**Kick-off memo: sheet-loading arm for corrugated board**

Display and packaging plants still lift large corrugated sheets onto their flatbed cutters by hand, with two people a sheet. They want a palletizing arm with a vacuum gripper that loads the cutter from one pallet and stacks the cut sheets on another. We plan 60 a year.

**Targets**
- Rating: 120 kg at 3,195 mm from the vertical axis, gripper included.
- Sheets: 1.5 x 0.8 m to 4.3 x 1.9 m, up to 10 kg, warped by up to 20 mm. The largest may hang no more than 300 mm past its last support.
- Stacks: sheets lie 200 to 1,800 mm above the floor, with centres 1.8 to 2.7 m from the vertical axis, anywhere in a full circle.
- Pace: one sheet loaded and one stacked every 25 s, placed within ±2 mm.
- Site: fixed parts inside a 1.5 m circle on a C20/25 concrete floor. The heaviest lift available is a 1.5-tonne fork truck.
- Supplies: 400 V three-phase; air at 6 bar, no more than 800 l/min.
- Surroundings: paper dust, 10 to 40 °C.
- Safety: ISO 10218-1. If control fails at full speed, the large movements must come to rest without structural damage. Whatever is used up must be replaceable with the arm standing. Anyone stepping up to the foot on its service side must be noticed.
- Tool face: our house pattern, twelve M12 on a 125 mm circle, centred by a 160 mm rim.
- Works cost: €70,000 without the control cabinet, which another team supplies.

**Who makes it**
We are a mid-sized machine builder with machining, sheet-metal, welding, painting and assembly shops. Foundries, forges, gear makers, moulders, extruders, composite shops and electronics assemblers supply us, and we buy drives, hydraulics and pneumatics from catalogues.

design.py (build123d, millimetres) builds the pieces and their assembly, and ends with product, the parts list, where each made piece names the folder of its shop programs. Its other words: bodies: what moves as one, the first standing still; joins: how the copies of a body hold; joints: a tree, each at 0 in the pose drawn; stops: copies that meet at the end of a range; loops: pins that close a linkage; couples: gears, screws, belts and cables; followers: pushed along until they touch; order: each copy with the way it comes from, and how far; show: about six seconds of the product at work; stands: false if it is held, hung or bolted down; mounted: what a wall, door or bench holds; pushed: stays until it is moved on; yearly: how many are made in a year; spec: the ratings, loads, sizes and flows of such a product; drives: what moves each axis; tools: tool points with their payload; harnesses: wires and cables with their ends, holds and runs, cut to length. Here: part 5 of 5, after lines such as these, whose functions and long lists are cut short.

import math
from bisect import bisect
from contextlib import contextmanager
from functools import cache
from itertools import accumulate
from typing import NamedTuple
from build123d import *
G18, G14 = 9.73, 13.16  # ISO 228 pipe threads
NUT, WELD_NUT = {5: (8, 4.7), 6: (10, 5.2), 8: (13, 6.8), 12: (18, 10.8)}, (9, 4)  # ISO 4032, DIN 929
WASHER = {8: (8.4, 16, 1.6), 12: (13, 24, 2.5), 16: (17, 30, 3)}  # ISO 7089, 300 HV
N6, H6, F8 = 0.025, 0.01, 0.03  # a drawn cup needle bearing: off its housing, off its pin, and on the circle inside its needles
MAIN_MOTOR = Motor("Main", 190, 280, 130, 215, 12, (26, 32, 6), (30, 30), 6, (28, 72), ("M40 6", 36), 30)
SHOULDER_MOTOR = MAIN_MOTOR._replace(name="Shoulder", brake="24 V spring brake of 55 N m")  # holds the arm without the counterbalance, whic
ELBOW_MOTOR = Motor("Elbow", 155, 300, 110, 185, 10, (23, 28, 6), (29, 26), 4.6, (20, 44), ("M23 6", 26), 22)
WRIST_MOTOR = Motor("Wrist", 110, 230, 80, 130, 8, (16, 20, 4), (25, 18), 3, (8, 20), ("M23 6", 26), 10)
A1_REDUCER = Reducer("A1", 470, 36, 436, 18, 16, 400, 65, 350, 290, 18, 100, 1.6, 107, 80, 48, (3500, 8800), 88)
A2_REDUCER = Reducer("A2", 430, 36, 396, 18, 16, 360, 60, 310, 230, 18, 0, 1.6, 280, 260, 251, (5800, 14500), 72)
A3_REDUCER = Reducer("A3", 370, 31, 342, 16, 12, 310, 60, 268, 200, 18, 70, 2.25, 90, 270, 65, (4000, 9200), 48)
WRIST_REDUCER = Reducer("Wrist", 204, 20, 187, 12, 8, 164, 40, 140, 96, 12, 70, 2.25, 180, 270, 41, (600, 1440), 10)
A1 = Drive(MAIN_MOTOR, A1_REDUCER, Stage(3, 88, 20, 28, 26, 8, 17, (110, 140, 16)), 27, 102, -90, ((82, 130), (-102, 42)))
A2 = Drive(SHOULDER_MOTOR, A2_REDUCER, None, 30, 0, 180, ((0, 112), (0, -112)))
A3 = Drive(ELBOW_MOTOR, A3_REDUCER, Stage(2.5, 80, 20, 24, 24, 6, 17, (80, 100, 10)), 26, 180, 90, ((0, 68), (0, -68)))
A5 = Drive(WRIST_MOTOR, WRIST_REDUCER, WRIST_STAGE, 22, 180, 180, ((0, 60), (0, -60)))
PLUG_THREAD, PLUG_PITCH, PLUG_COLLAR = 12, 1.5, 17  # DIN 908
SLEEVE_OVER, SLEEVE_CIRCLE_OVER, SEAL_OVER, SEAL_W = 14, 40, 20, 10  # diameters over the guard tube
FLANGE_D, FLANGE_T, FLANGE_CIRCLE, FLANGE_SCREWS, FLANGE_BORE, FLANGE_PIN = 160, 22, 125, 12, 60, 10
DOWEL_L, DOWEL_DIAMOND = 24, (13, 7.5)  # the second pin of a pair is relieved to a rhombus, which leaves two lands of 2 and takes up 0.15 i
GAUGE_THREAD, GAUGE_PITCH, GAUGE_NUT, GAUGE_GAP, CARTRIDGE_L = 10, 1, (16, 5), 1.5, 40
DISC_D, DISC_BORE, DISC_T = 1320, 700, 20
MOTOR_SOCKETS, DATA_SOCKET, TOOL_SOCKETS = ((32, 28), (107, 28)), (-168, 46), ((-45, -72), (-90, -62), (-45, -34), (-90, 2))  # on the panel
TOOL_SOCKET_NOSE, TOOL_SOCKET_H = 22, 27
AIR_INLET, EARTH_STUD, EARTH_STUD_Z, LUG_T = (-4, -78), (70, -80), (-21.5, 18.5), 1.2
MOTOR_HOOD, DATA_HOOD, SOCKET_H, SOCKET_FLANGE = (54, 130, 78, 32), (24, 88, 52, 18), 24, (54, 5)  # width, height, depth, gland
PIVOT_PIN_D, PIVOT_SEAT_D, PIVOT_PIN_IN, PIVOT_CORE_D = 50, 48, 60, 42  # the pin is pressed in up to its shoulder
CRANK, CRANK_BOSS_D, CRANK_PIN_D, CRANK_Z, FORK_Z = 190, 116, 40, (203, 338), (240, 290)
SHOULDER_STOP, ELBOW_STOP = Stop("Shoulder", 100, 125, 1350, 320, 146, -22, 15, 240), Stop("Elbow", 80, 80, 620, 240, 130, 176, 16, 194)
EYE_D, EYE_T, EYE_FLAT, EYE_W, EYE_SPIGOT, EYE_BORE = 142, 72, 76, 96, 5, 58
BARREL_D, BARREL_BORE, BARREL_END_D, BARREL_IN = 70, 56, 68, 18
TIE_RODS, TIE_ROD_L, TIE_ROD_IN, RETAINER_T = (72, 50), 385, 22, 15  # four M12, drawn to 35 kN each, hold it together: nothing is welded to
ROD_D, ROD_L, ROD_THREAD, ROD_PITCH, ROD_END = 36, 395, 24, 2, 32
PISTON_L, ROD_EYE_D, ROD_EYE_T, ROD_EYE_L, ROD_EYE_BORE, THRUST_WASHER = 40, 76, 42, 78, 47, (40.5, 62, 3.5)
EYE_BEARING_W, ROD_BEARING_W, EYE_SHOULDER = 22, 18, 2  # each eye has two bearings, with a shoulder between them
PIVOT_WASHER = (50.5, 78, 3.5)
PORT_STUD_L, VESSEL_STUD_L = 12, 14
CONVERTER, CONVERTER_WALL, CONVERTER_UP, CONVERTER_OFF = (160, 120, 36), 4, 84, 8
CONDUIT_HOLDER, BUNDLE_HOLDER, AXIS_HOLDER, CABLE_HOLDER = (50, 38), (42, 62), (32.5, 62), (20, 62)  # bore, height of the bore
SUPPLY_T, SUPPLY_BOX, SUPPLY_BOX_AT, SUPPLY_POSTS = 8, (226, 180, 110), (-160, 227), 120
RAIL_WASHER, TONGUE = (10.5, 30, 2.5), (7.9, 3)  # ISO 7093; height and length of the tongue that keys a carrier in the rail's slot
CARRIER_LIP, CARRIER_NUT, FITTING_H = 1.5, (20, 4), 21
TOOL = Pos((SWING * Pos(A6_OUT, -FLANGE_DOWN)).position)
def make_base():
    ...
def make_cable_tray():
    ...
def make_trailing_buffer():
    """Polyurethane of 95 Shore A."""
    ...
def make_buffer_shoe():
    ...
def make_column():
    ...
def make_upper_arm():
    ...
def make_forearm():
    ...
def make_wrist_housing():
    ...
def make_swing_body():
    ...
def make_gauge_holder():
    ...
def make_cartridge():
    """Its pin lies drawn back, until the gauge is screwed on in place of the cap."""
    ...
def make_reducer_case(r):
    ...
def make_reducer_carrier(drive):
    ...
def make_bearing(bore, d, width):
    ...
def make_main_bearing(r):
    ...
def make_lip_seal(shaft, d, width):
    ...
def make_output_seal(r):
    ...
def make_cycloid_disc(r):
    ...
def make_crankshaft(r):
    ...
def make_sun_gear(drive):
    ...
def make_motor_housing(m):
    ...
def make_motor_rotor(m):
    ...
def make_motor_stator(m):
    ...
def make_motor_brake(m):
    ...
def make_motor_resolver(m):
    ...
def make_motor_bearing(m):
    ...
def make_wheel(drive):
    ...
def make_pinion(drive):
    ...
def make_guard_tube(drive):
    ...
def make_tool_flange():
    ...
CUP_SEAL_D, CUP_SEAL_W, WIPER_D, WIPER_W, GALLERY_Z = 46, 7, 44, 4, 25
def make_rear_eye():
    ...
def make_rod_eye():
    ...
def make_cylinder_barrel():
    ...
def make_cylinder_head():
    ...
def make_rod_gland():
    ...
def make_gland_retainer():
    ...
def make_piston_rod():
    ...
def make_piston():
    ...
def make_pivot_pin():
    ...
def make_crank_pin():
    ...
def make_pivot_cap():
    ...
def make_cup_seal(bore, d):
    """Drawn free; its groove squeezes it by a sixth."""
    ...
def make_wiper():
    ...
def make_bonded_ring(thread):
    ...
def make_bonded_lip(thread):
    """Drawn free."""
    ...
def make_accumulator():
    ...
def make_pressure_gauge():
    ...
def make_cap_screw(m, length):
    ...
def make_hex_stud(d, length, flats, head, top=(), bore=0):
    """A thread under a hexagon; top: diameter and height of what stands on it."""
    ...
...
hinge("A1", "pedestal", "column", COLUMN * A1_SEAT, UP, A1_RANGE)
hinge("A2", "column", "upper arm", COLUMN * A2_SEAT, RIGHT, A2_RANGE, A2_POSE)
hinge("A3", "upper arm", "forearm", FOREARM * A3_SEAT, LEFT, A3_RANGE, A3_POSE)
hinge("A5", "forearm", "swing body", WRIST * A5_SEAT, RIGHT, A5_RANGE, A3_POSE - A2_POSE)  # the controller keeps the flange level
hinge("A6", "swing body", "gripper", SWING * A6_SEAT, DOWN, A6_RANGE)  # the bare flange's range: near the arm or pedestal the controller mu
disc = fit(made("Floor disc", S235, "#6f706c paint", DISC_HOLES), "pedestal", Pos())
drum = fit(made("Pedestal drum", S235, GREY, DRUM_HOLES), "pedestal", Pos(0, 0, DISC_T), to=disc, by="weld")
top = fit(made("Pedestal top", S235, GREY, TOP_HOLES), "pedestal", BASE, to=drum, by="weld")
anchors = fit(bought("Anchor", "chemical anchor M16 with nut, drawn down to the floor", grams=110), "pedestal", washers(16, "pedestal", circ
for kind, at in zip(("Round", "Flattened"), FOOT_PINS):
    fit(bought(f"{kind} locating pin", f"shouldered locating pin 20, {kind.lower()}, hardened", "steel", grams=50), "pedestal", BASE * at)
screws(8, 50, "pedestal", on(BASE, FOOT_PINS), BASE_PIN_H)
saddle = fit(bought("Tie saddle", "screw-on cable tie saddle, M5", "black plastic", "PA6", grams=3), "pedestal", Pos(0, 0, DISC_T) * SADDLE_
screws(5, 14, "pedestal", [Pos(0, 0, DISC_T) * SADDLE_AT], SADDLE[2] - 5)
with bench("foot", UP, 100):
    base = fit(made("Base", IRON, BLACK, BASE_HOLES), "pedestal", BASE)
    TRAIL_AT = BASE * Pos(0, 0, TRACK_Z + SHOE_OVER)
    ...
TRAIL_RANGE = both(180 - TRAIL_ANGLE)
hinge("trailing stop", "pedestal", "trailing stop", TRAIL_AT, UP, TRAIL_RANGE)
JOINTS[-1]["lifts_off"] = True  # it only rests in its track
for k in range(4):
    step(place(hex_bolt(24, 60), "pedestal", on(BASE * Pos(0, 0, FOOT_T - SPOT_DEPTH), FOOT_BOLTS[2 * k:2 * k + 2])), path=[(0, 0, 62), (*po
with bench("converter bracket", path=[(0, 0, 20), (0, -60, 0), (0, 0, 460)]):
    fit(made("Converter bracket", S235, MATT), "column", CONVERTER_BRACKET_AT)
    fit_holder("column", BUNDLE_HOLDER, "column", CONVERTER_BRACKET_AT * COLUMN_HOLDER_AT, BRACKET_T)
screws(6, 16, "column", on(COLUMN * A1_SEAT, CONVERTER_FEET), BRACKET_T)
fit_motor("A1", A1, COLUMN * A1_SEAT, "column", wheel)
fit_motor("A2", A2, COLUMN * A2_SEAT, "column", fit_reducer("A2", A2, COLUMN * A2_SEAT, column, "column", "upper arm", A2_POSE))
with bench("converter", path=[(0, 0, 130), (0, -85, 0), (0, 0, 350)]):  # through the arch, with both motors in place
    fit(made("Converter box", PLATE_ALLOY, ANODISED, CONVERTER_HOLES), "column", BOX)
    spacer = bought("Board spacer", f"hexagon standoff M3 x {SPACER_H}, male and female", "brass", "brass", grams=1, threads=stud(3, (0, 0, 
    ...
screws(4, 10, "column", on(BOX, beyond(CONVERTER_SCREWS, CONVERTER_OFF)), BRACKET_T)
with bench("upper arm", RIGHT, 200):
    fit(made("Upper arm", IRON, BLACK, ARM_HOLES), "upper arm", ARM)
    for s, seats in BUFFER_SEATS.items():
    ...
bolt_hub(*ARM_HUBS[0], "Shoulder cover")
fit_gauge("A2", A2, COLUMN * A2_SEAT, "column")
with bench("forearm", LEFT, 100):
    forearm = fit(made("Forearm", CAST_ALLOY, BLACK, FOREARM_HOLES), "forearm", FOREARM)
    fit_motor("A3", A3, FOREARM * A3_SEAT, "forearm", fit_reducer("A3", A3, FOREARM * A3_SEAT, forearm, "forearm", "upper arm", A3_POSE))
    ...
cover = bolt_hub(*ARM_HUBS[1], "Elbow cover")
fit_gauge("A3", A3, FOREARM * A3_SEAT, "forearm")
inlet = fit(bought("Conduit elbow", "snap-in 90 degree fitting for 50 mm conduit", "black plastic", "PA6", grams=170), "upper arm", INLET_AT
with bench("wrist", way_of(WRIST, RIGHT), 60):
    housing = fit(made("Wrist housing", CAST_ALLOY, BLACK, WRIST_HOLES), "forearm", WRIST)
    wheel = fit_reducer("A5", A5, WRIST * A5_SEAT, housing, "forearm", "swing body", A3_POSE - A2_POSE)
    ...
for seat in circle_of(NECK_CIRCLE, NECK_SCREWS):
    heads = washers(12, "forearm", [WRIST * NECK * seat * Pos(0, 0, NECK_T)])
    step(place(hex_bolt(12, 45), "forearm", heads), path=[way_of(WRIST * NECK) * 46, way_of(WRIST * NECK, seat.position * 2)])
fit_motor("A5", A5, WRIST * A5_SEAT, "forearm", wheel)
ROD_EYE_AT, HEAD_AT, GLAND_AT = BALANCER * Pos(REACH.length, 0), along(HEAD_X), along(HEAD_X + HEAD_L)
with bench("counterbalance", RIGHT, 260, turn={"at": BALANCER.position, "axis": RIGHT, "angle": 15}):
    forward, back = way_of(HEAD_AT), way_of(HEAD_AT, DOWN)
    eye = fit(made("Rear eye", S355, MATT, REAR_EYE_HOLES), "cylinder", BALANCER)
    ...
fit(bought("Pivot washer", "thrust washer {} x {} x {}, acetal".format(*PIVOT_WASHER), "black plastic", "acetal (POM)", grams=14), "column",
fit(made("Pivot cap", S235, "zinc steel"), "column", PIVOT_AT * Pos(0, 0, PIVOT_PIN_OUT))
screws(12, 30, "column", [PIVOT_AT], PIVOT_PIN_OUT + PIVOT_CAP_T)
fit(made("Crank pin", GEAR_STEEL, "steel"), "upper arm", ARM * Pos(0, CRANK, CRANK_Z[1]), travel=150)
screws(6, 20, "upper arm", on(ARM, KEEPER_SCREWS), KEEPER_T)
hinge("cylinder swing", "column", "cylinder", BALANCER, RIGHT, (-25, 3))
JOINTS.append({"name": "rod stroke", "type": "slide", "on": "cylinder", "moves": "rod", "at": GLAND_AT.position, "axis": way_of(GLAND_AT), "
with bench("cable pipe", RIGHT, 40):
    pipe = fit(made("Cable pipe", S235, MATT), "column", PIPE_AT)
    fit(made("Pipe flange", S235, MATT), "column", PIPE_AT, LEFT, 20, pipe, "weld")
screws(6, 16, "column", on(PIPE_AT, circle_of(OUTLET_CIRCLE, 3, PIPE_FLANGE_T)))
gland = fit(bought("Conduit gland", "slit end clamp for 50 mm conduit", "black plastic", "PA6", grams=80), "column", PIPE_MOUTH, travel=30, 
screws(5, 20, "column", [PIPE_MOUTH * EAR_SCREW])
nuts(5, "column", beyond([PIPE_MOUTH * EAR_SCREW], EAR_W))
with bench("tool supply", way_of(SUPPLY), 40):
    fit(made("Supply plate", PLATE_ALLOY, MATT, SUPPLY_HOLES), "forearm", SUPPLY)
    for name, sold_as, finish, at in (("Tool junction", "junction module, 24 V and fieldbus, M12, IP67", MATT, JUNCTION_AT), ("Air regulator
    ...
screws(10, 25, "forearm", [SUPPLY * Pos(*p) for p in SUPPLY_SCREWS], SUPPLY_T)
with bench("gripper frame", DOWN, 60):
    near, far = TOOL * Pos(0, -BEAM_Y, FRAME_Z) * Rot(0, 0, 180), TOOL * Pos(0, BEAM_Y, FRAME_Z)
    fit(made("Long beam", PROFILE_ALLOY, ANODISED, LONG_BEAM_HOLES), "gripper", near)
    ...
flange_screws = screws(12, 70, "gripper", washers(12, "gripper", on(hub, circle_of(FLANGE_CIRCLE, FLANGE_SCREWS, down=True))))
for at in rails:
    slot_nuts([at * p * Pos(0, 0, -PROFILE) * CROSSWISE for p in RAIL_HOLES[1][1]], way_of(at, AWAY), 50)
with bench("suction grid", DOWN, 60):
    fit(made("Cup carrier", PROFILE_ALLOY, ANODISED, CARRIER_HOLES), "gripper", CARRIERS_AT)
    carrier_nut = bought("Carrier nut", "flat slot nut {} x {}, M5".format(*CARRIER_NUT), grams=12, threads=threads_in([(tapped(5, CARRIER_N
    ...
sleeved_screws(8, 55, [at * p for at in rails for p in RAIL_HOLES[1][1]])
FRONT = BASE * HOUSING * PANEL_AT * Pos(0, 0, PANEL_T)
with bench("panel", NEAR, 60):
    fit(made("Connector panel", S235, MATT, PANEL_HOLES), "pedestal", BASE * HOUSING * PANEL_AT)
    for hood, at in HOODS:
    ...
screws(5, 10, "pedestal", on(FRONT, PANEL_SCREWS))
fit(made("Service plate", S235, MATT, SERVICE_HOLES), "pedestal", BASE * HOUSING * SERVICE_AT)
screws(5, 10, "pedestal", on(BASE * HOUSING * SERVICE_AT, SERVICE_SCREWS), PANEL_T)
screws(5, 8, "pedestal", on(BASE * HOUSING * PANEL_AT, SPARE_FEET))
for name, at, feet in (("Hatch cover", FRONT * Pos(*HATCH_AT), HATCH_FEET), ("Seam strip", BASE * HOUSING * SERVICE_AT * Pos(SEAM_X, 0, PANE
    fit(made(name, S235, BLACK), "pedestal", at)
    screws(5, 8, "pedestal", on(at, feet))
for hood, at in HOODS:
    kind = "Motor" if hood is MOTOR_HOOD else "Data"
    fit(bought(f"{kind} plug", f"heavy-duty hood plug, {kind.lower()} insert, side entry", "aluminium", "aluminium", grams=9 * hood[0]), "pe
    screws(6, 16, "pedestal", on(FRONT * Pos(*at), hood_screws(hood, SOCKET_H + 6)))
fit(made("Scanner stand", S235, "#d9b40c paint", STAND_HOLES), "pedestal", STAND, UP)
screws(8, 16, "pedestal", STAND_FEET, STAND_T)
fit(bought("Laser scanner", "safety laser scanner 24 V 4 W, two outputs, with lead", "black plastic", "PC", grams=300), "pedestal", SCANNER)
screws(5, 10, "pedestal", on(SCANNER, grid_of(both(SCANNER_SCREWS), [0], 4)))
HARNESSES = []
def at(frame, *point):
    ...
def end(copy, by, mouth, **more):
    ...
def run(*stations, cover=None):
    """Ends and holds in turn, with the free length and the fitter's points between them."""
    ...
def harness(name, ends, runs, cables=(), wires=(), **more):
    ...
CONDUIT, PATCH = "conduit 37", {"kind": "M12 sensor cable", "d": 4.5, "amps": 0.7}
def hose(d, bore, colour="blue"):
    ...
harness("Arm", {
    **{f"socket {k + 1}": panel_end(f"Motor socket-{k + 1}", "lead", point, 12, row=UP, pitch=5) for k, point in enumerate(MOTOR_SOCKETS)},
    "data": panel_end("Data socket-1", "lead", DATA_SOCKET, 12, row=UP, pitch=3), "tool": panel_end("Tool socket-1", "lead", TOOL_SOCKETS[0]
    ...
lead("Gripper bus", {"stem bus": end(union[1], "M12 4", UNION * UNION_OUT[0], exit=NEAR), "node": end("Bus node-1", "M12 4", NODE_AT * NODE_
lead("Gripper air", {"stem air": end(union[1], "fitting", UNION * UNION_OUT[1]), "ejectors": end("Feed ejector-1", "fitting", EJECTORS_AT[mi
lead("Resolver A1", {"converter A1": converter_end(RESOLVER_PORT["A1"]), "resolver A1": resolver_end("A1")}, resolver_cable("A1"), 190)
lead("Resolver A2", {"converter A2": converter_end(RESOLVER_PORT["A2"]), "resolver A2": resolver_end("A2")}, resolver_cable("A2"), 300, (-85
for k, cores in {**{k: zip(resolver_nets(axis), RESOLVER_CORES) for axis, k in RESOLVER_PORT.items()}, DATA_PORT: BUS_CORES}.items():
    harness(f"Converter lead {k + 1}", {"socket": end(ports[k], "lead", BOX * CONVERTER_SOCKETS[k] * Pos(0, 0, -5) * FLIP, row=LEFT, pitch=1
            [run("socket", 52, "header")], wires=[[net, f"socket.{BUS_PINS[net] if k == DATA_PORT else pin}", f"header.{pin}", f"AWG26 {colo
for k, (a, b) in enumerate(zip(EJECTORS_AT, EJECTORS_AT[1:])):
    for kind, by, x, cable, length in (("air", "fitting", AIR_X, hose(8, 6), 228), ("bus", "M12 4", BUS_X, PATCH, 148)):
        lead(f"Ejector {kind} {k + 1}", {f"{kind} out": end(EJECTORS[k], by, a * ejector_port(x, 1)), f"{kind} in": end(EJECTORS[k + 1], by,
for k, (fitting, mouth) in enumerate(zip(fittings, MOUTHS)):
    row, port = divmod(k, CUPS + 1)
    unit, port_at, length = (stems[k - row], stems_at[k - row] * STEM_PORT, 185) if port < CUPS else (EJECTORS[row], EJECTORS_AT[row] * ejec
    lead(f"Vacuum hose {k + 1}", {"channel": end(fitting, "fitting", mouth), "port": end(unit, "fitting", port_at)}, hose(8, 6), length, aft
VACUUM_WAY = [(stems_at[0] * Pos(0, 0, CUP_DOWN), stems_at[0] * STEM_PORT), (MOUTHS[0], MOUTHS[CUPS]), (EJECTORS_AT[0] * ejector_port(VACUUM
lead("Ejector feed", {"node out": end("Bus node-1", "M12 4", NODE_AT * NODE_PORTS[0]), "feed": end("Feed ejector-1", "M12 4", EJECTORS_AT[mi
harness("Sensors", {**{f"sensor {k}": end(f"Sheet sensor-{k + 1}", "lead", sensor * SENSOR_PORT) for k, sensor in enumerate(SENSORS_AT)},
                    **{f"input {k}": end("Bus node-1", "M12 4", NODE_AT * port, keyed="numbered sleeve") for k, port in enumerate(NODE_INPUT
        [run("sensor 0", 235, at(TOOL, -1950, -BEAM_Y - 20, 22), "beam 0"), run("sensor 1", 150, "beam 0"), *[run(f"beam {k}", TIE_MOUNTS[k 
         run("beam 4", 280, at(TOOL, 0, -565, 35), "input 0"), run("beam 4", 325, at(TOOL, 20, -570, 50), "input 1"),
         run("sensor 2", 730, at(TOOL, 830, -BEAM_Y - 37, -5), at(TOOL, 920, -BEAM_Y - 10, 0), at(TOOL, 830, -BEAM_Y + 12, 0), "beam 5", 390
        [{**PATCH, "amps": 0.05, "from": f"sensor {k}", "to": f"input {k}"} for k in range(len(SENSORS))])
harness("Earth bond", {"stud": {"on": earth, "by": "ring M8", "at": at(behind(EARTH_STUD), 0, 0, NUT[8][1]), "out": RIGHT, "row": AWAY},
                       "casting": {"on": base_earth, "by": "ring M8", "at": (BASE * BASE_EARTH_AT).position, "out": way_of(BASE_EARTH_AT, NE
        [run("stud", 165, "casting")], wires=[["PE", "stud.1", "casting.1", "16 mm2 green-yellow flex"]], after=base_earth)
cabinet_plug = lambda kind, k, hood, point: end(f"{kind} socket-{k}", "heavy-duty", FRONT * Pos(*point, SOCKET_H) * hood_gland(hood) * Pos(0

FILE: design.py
harness("Cabinet", {"plug 1": cabinet_plug("Motor", 1, *HOODS[0]), "plug 2": cabinet_plug("Motor", 2, *HOODS[1]), "data plug": cabinet_plug("Data", 1, *HOODS[2]),
                    "tool plug": end("Tool socket-1", "M17 4", FRONT * Pos(*TOOL_SOCKETS[0], TOOL_SOCKET_H)),
                    "shop air": end("Air inlet-1", "fitting", FRONT * Pos(*AIR_INLET, 22)), "earth": {"on": earth, "by": "ring M8", "at": at(FRONT, *EARTH_STUD, NUT[8][1]), "out": DOWN, "row": NEAR},
                    "scanner": end("Laser scanner-1", "lead", SCANNER * SCANNER_PORT), "cabinet": {"by": "open", "at": (440, 160, 42), "out": NEAR}},
        [run("plug 1", 310, "drop"), run("plug 2", 320, "drop"), run("data plug", 430, (-110, -425, 620), "drop"), run("shop air", 320, (5, -450, 610), "drop"), run("earth", 285, (65, -430, 575), "drop"),
         run("tool plug", 345, (-42, -470, 645), (-10, -462, 545), "drop"),
         run("drop", 385, (105, -445, 220), "saddle", 478, (340, -310, 48), "floor", 224, "cabinet", cover="ties"), run("scanner", 850, (20, -475, 120), (180, -450, 26), (380, -310, 26), "floor")],
        [{"kind": "motor cable", "d": 24, "from": "plug 1", "to": "cabinet", "amps": MAIN_MOTOR.amps}, {"kind": "motor cable", "d": 16, "from": "plug 2", "to": "cabinet", "amps": WRIST_MOTOR.amps},
         {"kind": "data cable", "d": 10, "from": "data plug", "to": "cabinet", "amps": 0.2}, {**hose(14, 10, "black"), "from": "shop air", "to": "cabinet"},
         {"kind": "fieldbus and 24 V cable", "d": 7, "from": "tool plug", "to": "cabinet", "amps": 1.5}, {**PATCH, "amps": 0.2, "from": "scanner", "to": "cabinet"}],
        [["PE", "earth.1", "cabinet.1", "16 mm2 green-yellow flex"]])


def copies(name, piece):
    return [at * piece for at in PLACES[name]]


def pose(turn, shoulder, elbow, tool, seconds):
    """A5 keeps the flange level."""
    return {"move": {"A1": turn, "A2": shoulder, "A3": elbow, "A5": elbow - shoulder, "A6": tool}, "seconds": seconds}


if __name__ == "__main__":
    assembly = Compound(children=[
        *copies("Floor disc", make_floor_disc()),  # Floor disc
        *copies("Pedestal drum", make_pedestal_drum()),  # Pedestal drum
        *copies("Pedestal top", make_pedestal_top()),  # Pedestal top
        *copies("Base", make_base()),  # Base
        *copies("Trailing buffer", make_trailing_buffer()),  # Trailing buffer
        *copies("Buffer shoe", make_buffer_shoe()),  # Buffer shoe
        *copies("Gauge holder", make_gauge_holder()),  # Gauge holder
        *copies("Cable tray", make_cable_tray()),  # Cable tray
        *copies("Base drum", make_base_drum()),  # Base drum
        *copies("Connector housing", make_connector_housing()),  # Connector housing
        *copies("Housing floor", make_housing_floor()),  # Housing floor
        *copies("Drum lid", make_drum_lid()),  # Drum lid
        *copies("Lid strap", make_lid_strap()),  # Lid strap
        *copies("Stop cover", make_stop_cover()),  # Stop cover
        *copies("Cover lid", make_cover_lid()),  # Cover lid
        *copies("Column", make_column()),  # Column
        *copies("A1 wheel", make_wheel(A1)),  # A1 wheel
        *copies("A1 guard tube", make_guard_tube(A1)),  # A1 guard tube
        *copies("Converter bracket", make_converter_bracket()),  # Converter bracket
        *copies("A1 pinion", make_pinion(A1)),  # A1 pinion
        *copies("Converter box", make_converter_box()),  # Converter box
        *copies("Converter board", make_converter_board()),  # Converter board
        *copies("Converter lid", make_converter_lid()),  # Converter lid
        *copies("Upper arm", make_upper_arm()),  # Upper arm
        *copies("Shoulder cover", make_shoulder_cover()),  # Shoulder cover
        *copies("Forearm", make_forearm()),  # Forearm
        *copies("A3 wheel", make_wheel(A3)),  # A3 wheel
        *copies("A3 guard tube", make_guard_tube(A3)),  # A3 guard tube
        *copies("A3 pinion", make_pinion(A3)),  # A3 pinion
        *copies("Elbow cover", make_elbow_cover()),  # Elbow cover
        *copies("Elbow bracket", make_elbow_bracket()),  # Elbow bracket
        *copies("Wrist housing", make_wrist_housing()),  # Wrist housing
        *copies("Wrist wheel", make_wheel(A5)),  # Wrist wheel
        *copies("Wrist guard tube", make_guard_tube(A5)),  # Wrist guard tube
        *copies("Swing body", make_swing_body()),  # Swing body
        *copies("Wrist pinion", make_pinion(A5)),  # Wrist pinion
        *copies("Tool flange", make_tool_flange()),  # Tool flange
        *copies("Hose bracket", make_hose_bracket()),  # Hose bracket
        *copies("Rear eye", make_rear_eye()),  # Rear eye
        *copies("Cylinder barrel", make_cylinder_barrel()),  # Cylinder barrel
        *copies("Cylinder head", make_cylinder_head()),  # Cylinder head
        *copies("Piston rod", make_piston_rod()),  # Piston rod
        *copies("Piston", make_piston()),  # Piston
        *copies("Rod gland", make_rod_gland()),  # Rod gland
        *copies("Gland retainer", make_gland_retainer()),  # Gland retainer
        *copies("Rod eye", make_rod_eye()),  # Rod eye
        *copies("Pivot pin", make_pivot_pin()),  # Pivot pin
        *copies("Pivot cap", make_pivot_cap()),  # Pivot cap
        *copies("Crank pin", make_crank_pin()),  # Crank pin
        *copies("Cable pipe", make_cable_pipe()),  # Cable pipe
        *copies("Pipe flange", make_pipe_flange()),  # Pipe flange
        *copies("Supply plate", make_supply_plate()),  # Supply plate
        *copies("Supply hood", make_supply_hood()),  # Supply hood
        *copies("Long beam", make_long_beam()),  # Long beam
        *copies("Inner beam", make_inner_beam()),  # Inner beam
        *copies("End beam", make_end_beam()),  # End beam
        *copies("Hub plate", make_hub_plate()),  # Hub plate
        *copies("Sensor beam", make_sensor_beam()),  # Sensor beam
        *copies("Gripper adapter", make_gripper_adapter()),  # Gripper adapter
        *copies("Cup carrier", make_cup_carrier()),  # Cup carrier
        *copies("Rail", make_rail()),  # Rail
        *copies("Cup holder", make_cup_holder()),  # Cup holder
        *copies("Connector panel", make_connector_panel()),  # Connector panel
        *copies("Blanking plate", make_blanking_plate()),  # Blanking plate
        *copies("Service plate", make_service_plate()),  # Service plate
        *copies("Hatch cover", make_hatch_cover()),  # Hatch cover
        *copies("Seam strip", make_seam_strip()),  # Seam strip
        *copies("Scanner stand", make_scanner_stand()),  # Scanner stand
        *copies("Anchor", make_hex_stud(16, DISC_T + WASHER[16][2], 24, 16, (16, 7))),  # Anchor
        *copies("Round locating pin", make_locating_pin()),  # Round locating pin
        *copies("Flattened locating pin", make_locating_pin(14)),  # Flattened locating pin
        *copies("Bundle clamp", make_holder(*BUNDLE_HOLDER)),  # Bundle clamp
        *copies("Weld nut", make_nut(5, *WELD_NUT)),  # Weld nut
        *copies("Shaft seal 100", make_lip_seal(100, 100 + SEAL_OVER, SEAL_W)),  # Shaft seal 100
        *copies("A1 reducer case", make_reducer_case(A1_REDUCER)),  # A1 reducer case
        *copies("A1 reducer main bearing", make_main_bearing(A1_REDUCER)),  # A1 reducer main bearing
        *copies("A1 reducer output seal", make_output_seal(A1_REDUCER)),  # A1 reducer output seal
        *copies("A1 reducer carrier", make_reducer_carrier(A1)),  # A1 reducer carrier
        *copies("A1 reducer cycloid disc", make_cycloid_disc(A1_REDUCER)),  # A1 reducer cycloid disc
        *copies("A1 reducer crankshaft", make_crankshaft(A1_REDUCER)),  # A1 reducer crankshaft
        *copies("A1 reducer sun gear", make_sun_gear(A1)),  # A1 reducer sun gear
        *copies("A1 reducer sun bearing", make_bearing(*A1.stage.bearing)),  # A1 reducer sun bearing
        *copies("Zeroing cartridge", make_cartridge()),  # Zeroing cartridge
        *copies("Cartridge nut", make_nut(GAUGE_THREAD, *GAUGE_NUT)),  # Cartridge nut
        *copies("Oil plug", make_oil_plug()),  # Oil plug
        *copies("Nut M6", make_nut(6, *NUT[6])),  # Nut M6
        *copies("Main motor housing", make_motor_housing(MAIN_MOTOR)),  # Main motor housing
        *copies("Main motor rotor", make_motor_rotor(MAIN_MOTOR)),  # Main motor rotor
        *copies("Main motor stator", make_motor_stator(MAIN_MOTOR)),  # Main motor stator
        *copies("Main motor brake", make_motor_brake(MAIN_MOTOR)),  # Main motor brake
        *copies("Main motor resolver", make_motor_resolver(MAIN_MOTOR)),  # Main motor resolver
        *copies("Main motor bearing", make_motor_bearing(MAIN_MOTOR)),  # Main motor bearing
        *copies("Main shaft washer", make_shaft_washer(MAIN_MOTOR)),  # Main shaft washer
        *copies("Shoulder motor housing", make_motor_housing(SHOULDER_MOTOR)),  # Shoulder motor housing
        *copies("Shoulder motor rotor", make_motor_rotor(SHOULDER_MOTOR)),  # Shoulder motor rotor
        *copies("Shoulder motor stator", make_motor_stator(SHOULDER_MOTOR)),  # Shoulder motor stator
        *copies("Shoulder motor brake", make_motor_brake(SHOULDER_MOTOR)),  # Shoulder motor brake
        *copies("Shoulder motor resolver", make_motor_resolver(SHOULDER_MOTOR)),  # Shoulder motor resolver
        *copies("Shoulder motor bearing", make_motor_bearing(SHOULDER_MOTOR)),  # Shoulder motor bearing
        *copies("Shoulder shaft washer", make_shaft_washer(SHOULDER_MOTOR)),  # Shoulder shaft washer
        *copies("A2 reducer case", make_reducer_case(A2_REDUCER)),  # A2 reducer case
        *copies("A2 reducer main bearing", make_main_bearing(A2_REDUCER)),  # A2 reducer main bearing
        *copies("A2 reducer output seal", make_output_seal(A2_REDUCER)),  # A2 reducer output seal
        *copies("A2 reducer carrier", make_reducer_carrier(A2)),  # A2 reducer carrier
        *copies("A2 reducer cycloid disc", make_cycloid_disc(A2_REDUCER)),  # A2 reducer cycloid disc
        *copies("A2 reducer crankshaft", make_crankshaft(A2_REDUCER)),  # A2 reducer crankshaft
        *copies("A2 reducer sun gear", make_sun_gear(A2)),  # A2 reducer sun gear
        *copies("Board spacer", make_spacer(3, 5.5, SPACER_H, 4)),  # Board spacer
        *copies("Converter socket", make_hex_stud(12, 5, 16, 4, (12, 10))),  # Converter socket
        *copies("Box standoff", make_spacer(4, 7, CONVERTER_OFF, 8)),  # Box standoff
        *copies("Shoulder buffer", make_buffer(SHOULDER_STOP)),  # Shoulder buffer
        *copies("Elbow buffer", make_buffer(ELBOW_STOP)),  # Elbow buffer
        *copies("Conduit clamp", make_holder(*CONDUIT_HOLDER)),  # Conduit clamp
        *copies("Shaft seal 70", make_lip_seal(70, 70 + SEAL_OVER, SEAL_W)),  # Shaft seal 70
        *copies("A3 reducer case", make_reducer_case(A3_REDUCER)),  # A3 reducer case
        *copies("A3 reducer main bearing", make_main_bearing(A3_REDUCER)),  # A3 reducer main bearing
        *copies("A3 reducer output seal", make_output_seal(A3_REDUCER)),  # A3 reducer output seal
        *copies("A3 reducer carrier", make_reducer_carrier(A3)),  # A3 reducer carrier
        *copies("A3 reducer cycloid disc", make_cycloid_disc(A3_REDUCER)),  # A3 reducer cycloid disc
        *copies("A3 reducer crankshaft", make_crankshaft(A3_REDUCER)),  # A3 reducer crankshaft
        *copies("A3 reducer sun gear", make_sun_gear(A3)),  # A3 reducer sun gear
        *copies("A3 reducer sun bearing", make_bearing(*A3.stage.bearing)),  # A3 reducer sun bearing
        *copies("Elbow motor housing", make_motor_housing(ELBOW_MOTOR)),  # Elbow motor housing
        *copies("Elbow motor rotor", make_motor_rotor(ELBOW_MOTOR)),  # Elbow motor rotor
        *copies("Elbow motor stator", make_motor_stator(ELBOW_MOTOR)),  # Elbow motor stator
        *copies("Elbow motor brake", make_motor_brake(ELBOW_MOTOR)),  # Elbow motor brake
        *copies("Elbow motor resolver", make_motor_resolver(ELBOW_MOTOR)),  # Elbow motor resolver
        *copies("Elbow motor bearing", make_motor_bearing(ELBOW_MOTOR)),  # Elbow motor bearing
        *copies("Elbow shaft washer", make_shaft_washer(ELBOW_MOTOR)),  # Elbow shaft washer
        *copies("Cable clamp", make_holder(*CABLE_HOLDER)),  # Cable clamp
        *copies("Axis clamp", make_holder(*AXIS_HOLDER)),  # Axis clamp
        *copies("Conduit elbow", make_conduit_elbow()),  # Conduit elbow
        *copies("Wrist reducer case", make_reducer_case(WRIST_REDUCER)),  # Wrist reducer case
        *copies("Wrist reducer main bearing", make_main_bearing(WRIST_REDUCER)),  # Wrist reducer main bearing
        *copies("Wrist reducer output seal", make_output_seal(WRIST_REDUCER)),  # Wrist reducer output seal
        *copies("Wrist reducer carrier", make_reducer_carrier(A5)),  # Wrist reducer carrier
        *copies("Wrist reducer cycloid disc", make_cycloid_disc(WRIST_REDUCER)),  # Wrist reducer cycloid disc
        *copies("Wrist reducer crankshaft", make_crankshaft(WRIST_REDUCER)),  # Wrist reducer crankshaft
        *copies("Wrist reducer sun gear", make_sun_gear(A5)),  # Wrist reducer sun gear
        *copies("Wrist reducer sun bearing", make_bearing(*A5.stage.bearing)),  # Wrist reducer sun bearing
        *copies("Wrist motor housing", make_motor_housing(WRIST_MOTOR)),  # Wrist motor housing

        *copies("Wrist motor rotor", make_motor_rotor(WRIST_MOTOR)),  # Wrist motor rotor
        *copies("Wrist motor stator", make_motor_stator(WRIST_MOTOR)),  # Wrist motor stator
        *copies("Wrist motor brake", make_motor_brake(WRIST_MOTOR)),  # Wrist motor brake
        *copies("Wrist motor resolver", make_motor_resolver(WRIST_MOTOR)),  # Wrist motor resolver
        *copies("Wrist motor bearing", make_motor_bearing(WRIST_MOTOR)),  # Wrist motor bearing
        *copies("Wrist shaft washer", make_shaft_washer(WRIST_MOTOR)),  # Wrist shaft washer
        *copies("Flange dowel", make_pin(FLANGE_PIN, 0, DOWEL_L)),  # Flange dowel
        *copies("Diamond dowel", make_diamond_dowel()),  # Diamond dowel
        *copies("Union housing", make_union_housing()),  # Union housing
        *copies("Union rotor", make_union_rotor()),  # Union rotor
        *copies("Rear needle bearing", make_bearing(PIVOT_PIN_D + F8, EYE_BORE, EYE_BEARING_W)),  # Rear needle bearing
        *copies("Piston seal", make_cup_seal(CUP_SEAL_D, BARREL_BORE)),  # Piston seal
        *copies("Rod seal", make_cup_seal(ROD_D, CUP_SEAL_D)),  # Rod seal
        *copies("Rod wiper", make_wiper()),  # Rod wiper
        *copies("Tie rod", make_pin(12, -TIE_ROD_L, 0)),  # Tie rod
        *copies("Nut M12", make_nut(12, *NUT[12])),  # Nut M12
        *copies("Thrust washer", make_washer(*THRUST_WASHER)),  # Thrust washer
        *copies("Pivot washer", make_washer(*PIVOT_WASHER)),  # Pivot washer
        *copies("Bonded ring M12", make_bonded_ring("M12")),  # Bonded ring M12
        *copies("Bonded lip M12", make_bonded_lip("M12")),  # Bonded lip M12
        *copies("Bonded ring M18", make_bonded_ring("M18")),  # Bonded ring M18
        *copies("Bonded lip M18", make_bonded_lip("M18")),  # Bonded lip M18
        *copies("Bonded ring G14", make_bonded_ring("G 1/4")),  # Bonded ring G14
        *copies("Bonded lip G14", make_bonded_lip("G 1/4")),  # Bonded lip G14
        *copies("Rod needle bearing", make_bearing(CRANK_PIN_D + F8, ROD_EYE_BORE, ROD_BEARING_W)),  # Rod needle bearing
        *copies("Accumulator", make_accumulator()),  # Accumulator
        *copies("Grease nipple", make_grease_nipple()),  # Grease nipple
        *copies("Filling valve", make_hex_stud(PLUG_THREAD, PORT_STUD_L, 19, 7, (16, 14))),  # Filling valve
        *copies("Bursting disc", make_hex_stud(PLUG_THREAD, PORT_STUD_L, 19, 7)),  # Bursting disc
        *copies("Pressure gauge", make_pressure_gauge()),  # Pressure gauge
        *copies("Conduit gland", make_conduit_gland()),  # Conduit gland
        *copies("Nut M5", make_nut(5, *NUT[5])),  # Nut M5
        *copies("Tool junction", make_supply_unit(150, 80, 60, 0)),  # Tool junction
        *copies("Air regulator", make_supply_unit(104, 104, 110, 36)),  # Air regulator
        *copies("Hood post", make_spacer(6, 10, SUPPLY_BOX[2] - HOOD_T, 8)),  # Hood post
        *copies("Slot nut", make_slot_nut()),  # Slot nut
        *copies("Sleeve M8", make_sleeve(8)),  # Sleeve M8
        *copies("Tie mount", make_tie_mount()),  # Tie mount
        *copies("Tie saddle", make_tie_saddle()),  # Tie saddle
        *copies("Sheet sensor", make_sheet_sensor()),  # Sheet sensor
        *copies("Bus node", make_bus_node()),  # Bus node
        *copies("Carrier nut", make_carrier_nut()),  # Carrier nut
        *copies("Rail washer", make_washer(*RAIL_WASHER)),  # Rail washer
        *copies("Hose fitting", make_hex_stud(G18, 6, 14, 5, (13.8, FITTING_H - 5), 6)),  # Hose fitting
        *copies("Cup stem", make_cup_stem()),  # Cup stem
        *copies("Suction cup", make_suction_cup()),  # Suction cup
        *copies("Left ejector", make_ejector(closed=-1)),  # Left ejector
        *copies("Ejector", make_ejector()),  # Ejector
        *copies("Feed ejector", make_ejector(feed=True)),  # Feed ejector
        *copies("Right ejector", make_ejector(closed=1)),  # Right ejector
        *copies("Motor socket", make_socket(MOTOR_HOOD)),  # Motor socket
        *copies("Data socket", make_socket(DATA_HOOD)),  # Data socket
        *copies("Tool socket", make_tool_socket()),  # Tool socket
        *copies("Socket cap", make_socket_cap()),  # Socket cap
        *copies("Air inlet", make_hex_stud(BULKHEAD, 14, 24, 6, (22, 16), 7.8)),  # Air inlet
        *copies("Lock nut", make_nut(BULKHEAD, 25, 5)),  # Lock nut
        *copies("Earth stud", make_pin(8, *EARTH_STUD_Z)),  # Earth stud
        *copies("Nut M8", make_nut(8, *NUT[8])),  # Nut M8
        *copies("Washer M8", make_washer(*WASHER[8])),  # Washer M8
        *copies("Washer M12", make_washer(*WASHER[12])),  # Washer M12
        *copies("Washer M16", make_washer(*WASHER[16])),  # Washer M16
        *copies("Motor plug", make_plug(MOTOR_HOOD)),  # Motor plug
        *copies("Data plug", make_plug(DATA_HOOD)),  # Data plug
        *copies("Laser scanner", make_laser_scanner()),  # Laser scanner
        *copies("Cap screw M8x50", make_cap_screw(8, 50)),  # Cap screw M8x50
        *copies("Cap screw M6x20", make_cap_screw(6, 20)),  # Cap screw M6x20
        *copies("Cap screw M8x12", make_cap_screw(8, 12)),  # Cap screw M8x12
        *copies("Cap screw M6x12", make_cap_screw(6, 12)),  # Cap screw M6x12
        *copies("Cap screw M8x25", make_cap_screw(8, 25)),  # Cap screw M8x25
        *copies("O-ring 404", make_o_ring(404)),  # O-ring 404
        *copies("Cap screw M16x45", make_cap_screw(16, 45)),  # Cap screw M16x45
        *copies("O-ring 96", make_o_ring(96)),  # O-ring 96
        *copies("Cap screw M16x55", make_cap_screw(16, 55)),  # Cap screw M16x55
        *copies("Hex bolt M24x60", make_hex_bolt(24, 60)),  # Hex bolt M24x60
        *copies("Cap screw M6x16", make_cap_screw(6, 16)),  # Cap screw M6x16
        *copies("Cap screw M6x14", make_cap_screw(6, 14)),  # Cap screw M6x14
        *copies("Cap screw M10x20", make_cap_screw(10, 20)),  # Cap screw M10x20
        *copies("Cap screw M10x12", make_cap_screw(10, 12)),  # Cap screw M10x12
        *copies("O-ring 134", make_o_ring(134)),  # O-ring 134
        *copies("Cap screw M12x30", make_cap_screw(12, 30)),  # Cap screw M12x30
        *copies("O-ring 364", make_o_ring(364)),  # O-ring 364
        *copies("Cap screw M3x5", make_cap_screw(3, 5)),  # Cap screw M3x5
        *copies("Cap screw M4x10", make_cap_screw(4, 10)),  # Cap screw M4x10
        *copies("Cap screw M6x25", make_cap_screw(6, 25)),  # Cap screw M6x25
        *copies("O-ring 314", make_o_ring(314)),  # O-ring 314
        *copies("O-ring 66", make_o_ring(66)),  # O-ring 66
        *copies("Cap screw M8x20", make_cap_screw(8, 20)),  # Cap screw M8x20
        *copies("O-ring 114", make_o_ring(114)),  # O-ring 114
        *copies("Cap screw M10x30", make_cap_screw(10, 30)),  # Cap screw M10x30
        *copies("Cap screw M12x45", make_cap_screw(12, 45)),  # Cap screw M12x45
        *copies("Cap screw M5x16", make_cap_screw(5, 16)),  # Cap screw M5x16
        *copies("O-ring 168", make_o_ring(168)),  # O-ring 168
        *copies("O-ring 84", make_o_ring(84)),  # O-ring 84
        *copies("Cap screw M8x45", make_cap_screw(8, 45)),  # Cap screw M8x45
        *copies("Hex bolt M12x45", make_hex_bolt(12, 45)),  # Hex bolt M12x45
        *copies("O-ring 22", make_o_ring(22)),  # O-ring 22
        *copies("O-ring 52", make_o_ring(52)),  # O-ring 52
        *copies("O-ring 64", make_o_ring(64)),  # O-ring 64
        *copies("Back-up ring 22", make_back_up_ring(22)),  # Back-up ring 22
        *copies("Back-up ring 52", make_back_up_ring(52)),  # Back-up ring 52
        *copies("Back-up ring 64", make_back_up_ring(64)),  # Back-up ring 64
        *copies("Cap screw M8x30", make_cap_screw(8, 30)),  # Cap screw M8x30
        *copies("Cap screw M5x20", make_cap_screw(5, 20)),  # Cap screw M5x20
        *copies("Cap screw M10x25", make_cap_screw(10, 25)),  # Cap screw M10x25
        *copies("Cap screw M8x60", make_cap_screw(8, 60)),  # Cap screw M8x60
        *copies("Cap screw M8x55", make_cap_screw(8, 55)),  # Cap screw M8x55
        *copies("Cap screw M8x40", make_cap_screw(8, 40)),  # Cap screw M8x40
        *copies("Cap screw M8x16", make_cap_screw(8, 16)),  # Cap screw M8x16
        *copies("Cap screw M12x70", make_cap_screw(12, 70)),  # Cap screw M12x70
        *copies("Cap screw M10x65", make_cap_screw(10, 65)),  # Cap screw M10x65
        *copies("Cap screw M5x45", make_cap_screw(5, 45)),  # Cap screw M5x45
        *copies("Cap screw M5x14", make_cap_screw(5, 14)),  # Cap screw M5x14
        *copies("Cap screw M5x10", make_cap_screw(5, 10)),  # Cap screw M5x10
        *copies("Cap screw M5x8", make_cap_screw(5, 8)),  # Cap screw M5x8
    ])

product = {
    "name": "Five-axis palletizing arm with suction frame",
    "yearly": 60,
    "pieces": PIECES,
    "bodies": BODIES,
    "joins": JOINS,
    "joints": JOINTS,
    "couples": COUPLES,
    "followers": [{"joint": "trailing stop", "between": [shoe, column], "pushed": True} for shoe in shoes],
    "stops": [{"joint": "trailing stop", "at": swing, "between": [shoe, base]} for swing, shoe in zip(TRAIL_RANGE, shoes)],
    "loops": [{"between": ["rod", "upper arm"], "at": ROD_EYE_AT.position, "axis": RIGHT}],
    "drives": sorted(DRIVES, key=lambda drive: drive["joint"]),
    "tools": [{"on": flange, "at": TOOL.position, "payload_kg": 120}],
    "harnesses": HARNESSES,
    "order": ORDER,
    "show": [pose(115, 10, 15, 25, 2.2), pose(115, -15, 45, 25, 1.6), pose(115, 10, 15, 25, 1.6), pose(0, 0, 0, 0, 2.2), pose(0, -6, 28, 0, 1.2), pose(0, 0, 0, 0, 1.2),
             pose(-115, 10, 15, -25, 2.2), pose(-115, -15, 45, -25, 1.6), pose(-115, 10, 15, -25, 1.6), pose(0, 0, 0, 0, 2.2)],
    "stands": False,
    "mounted": [disc, *anchors],
    "spec": {"grams": 1530000, "volts": 400, "mates": [[flange, "PCD 125"]],
             "flows": [{"of": "air", "bar": 0.6, "in": at(start, 0, 0, -2), "out": at(finish, 0, 0, -2), "bore": 3} for start, finish in VACUUM_WAY]},  # 0.6 bar below the air outside
}
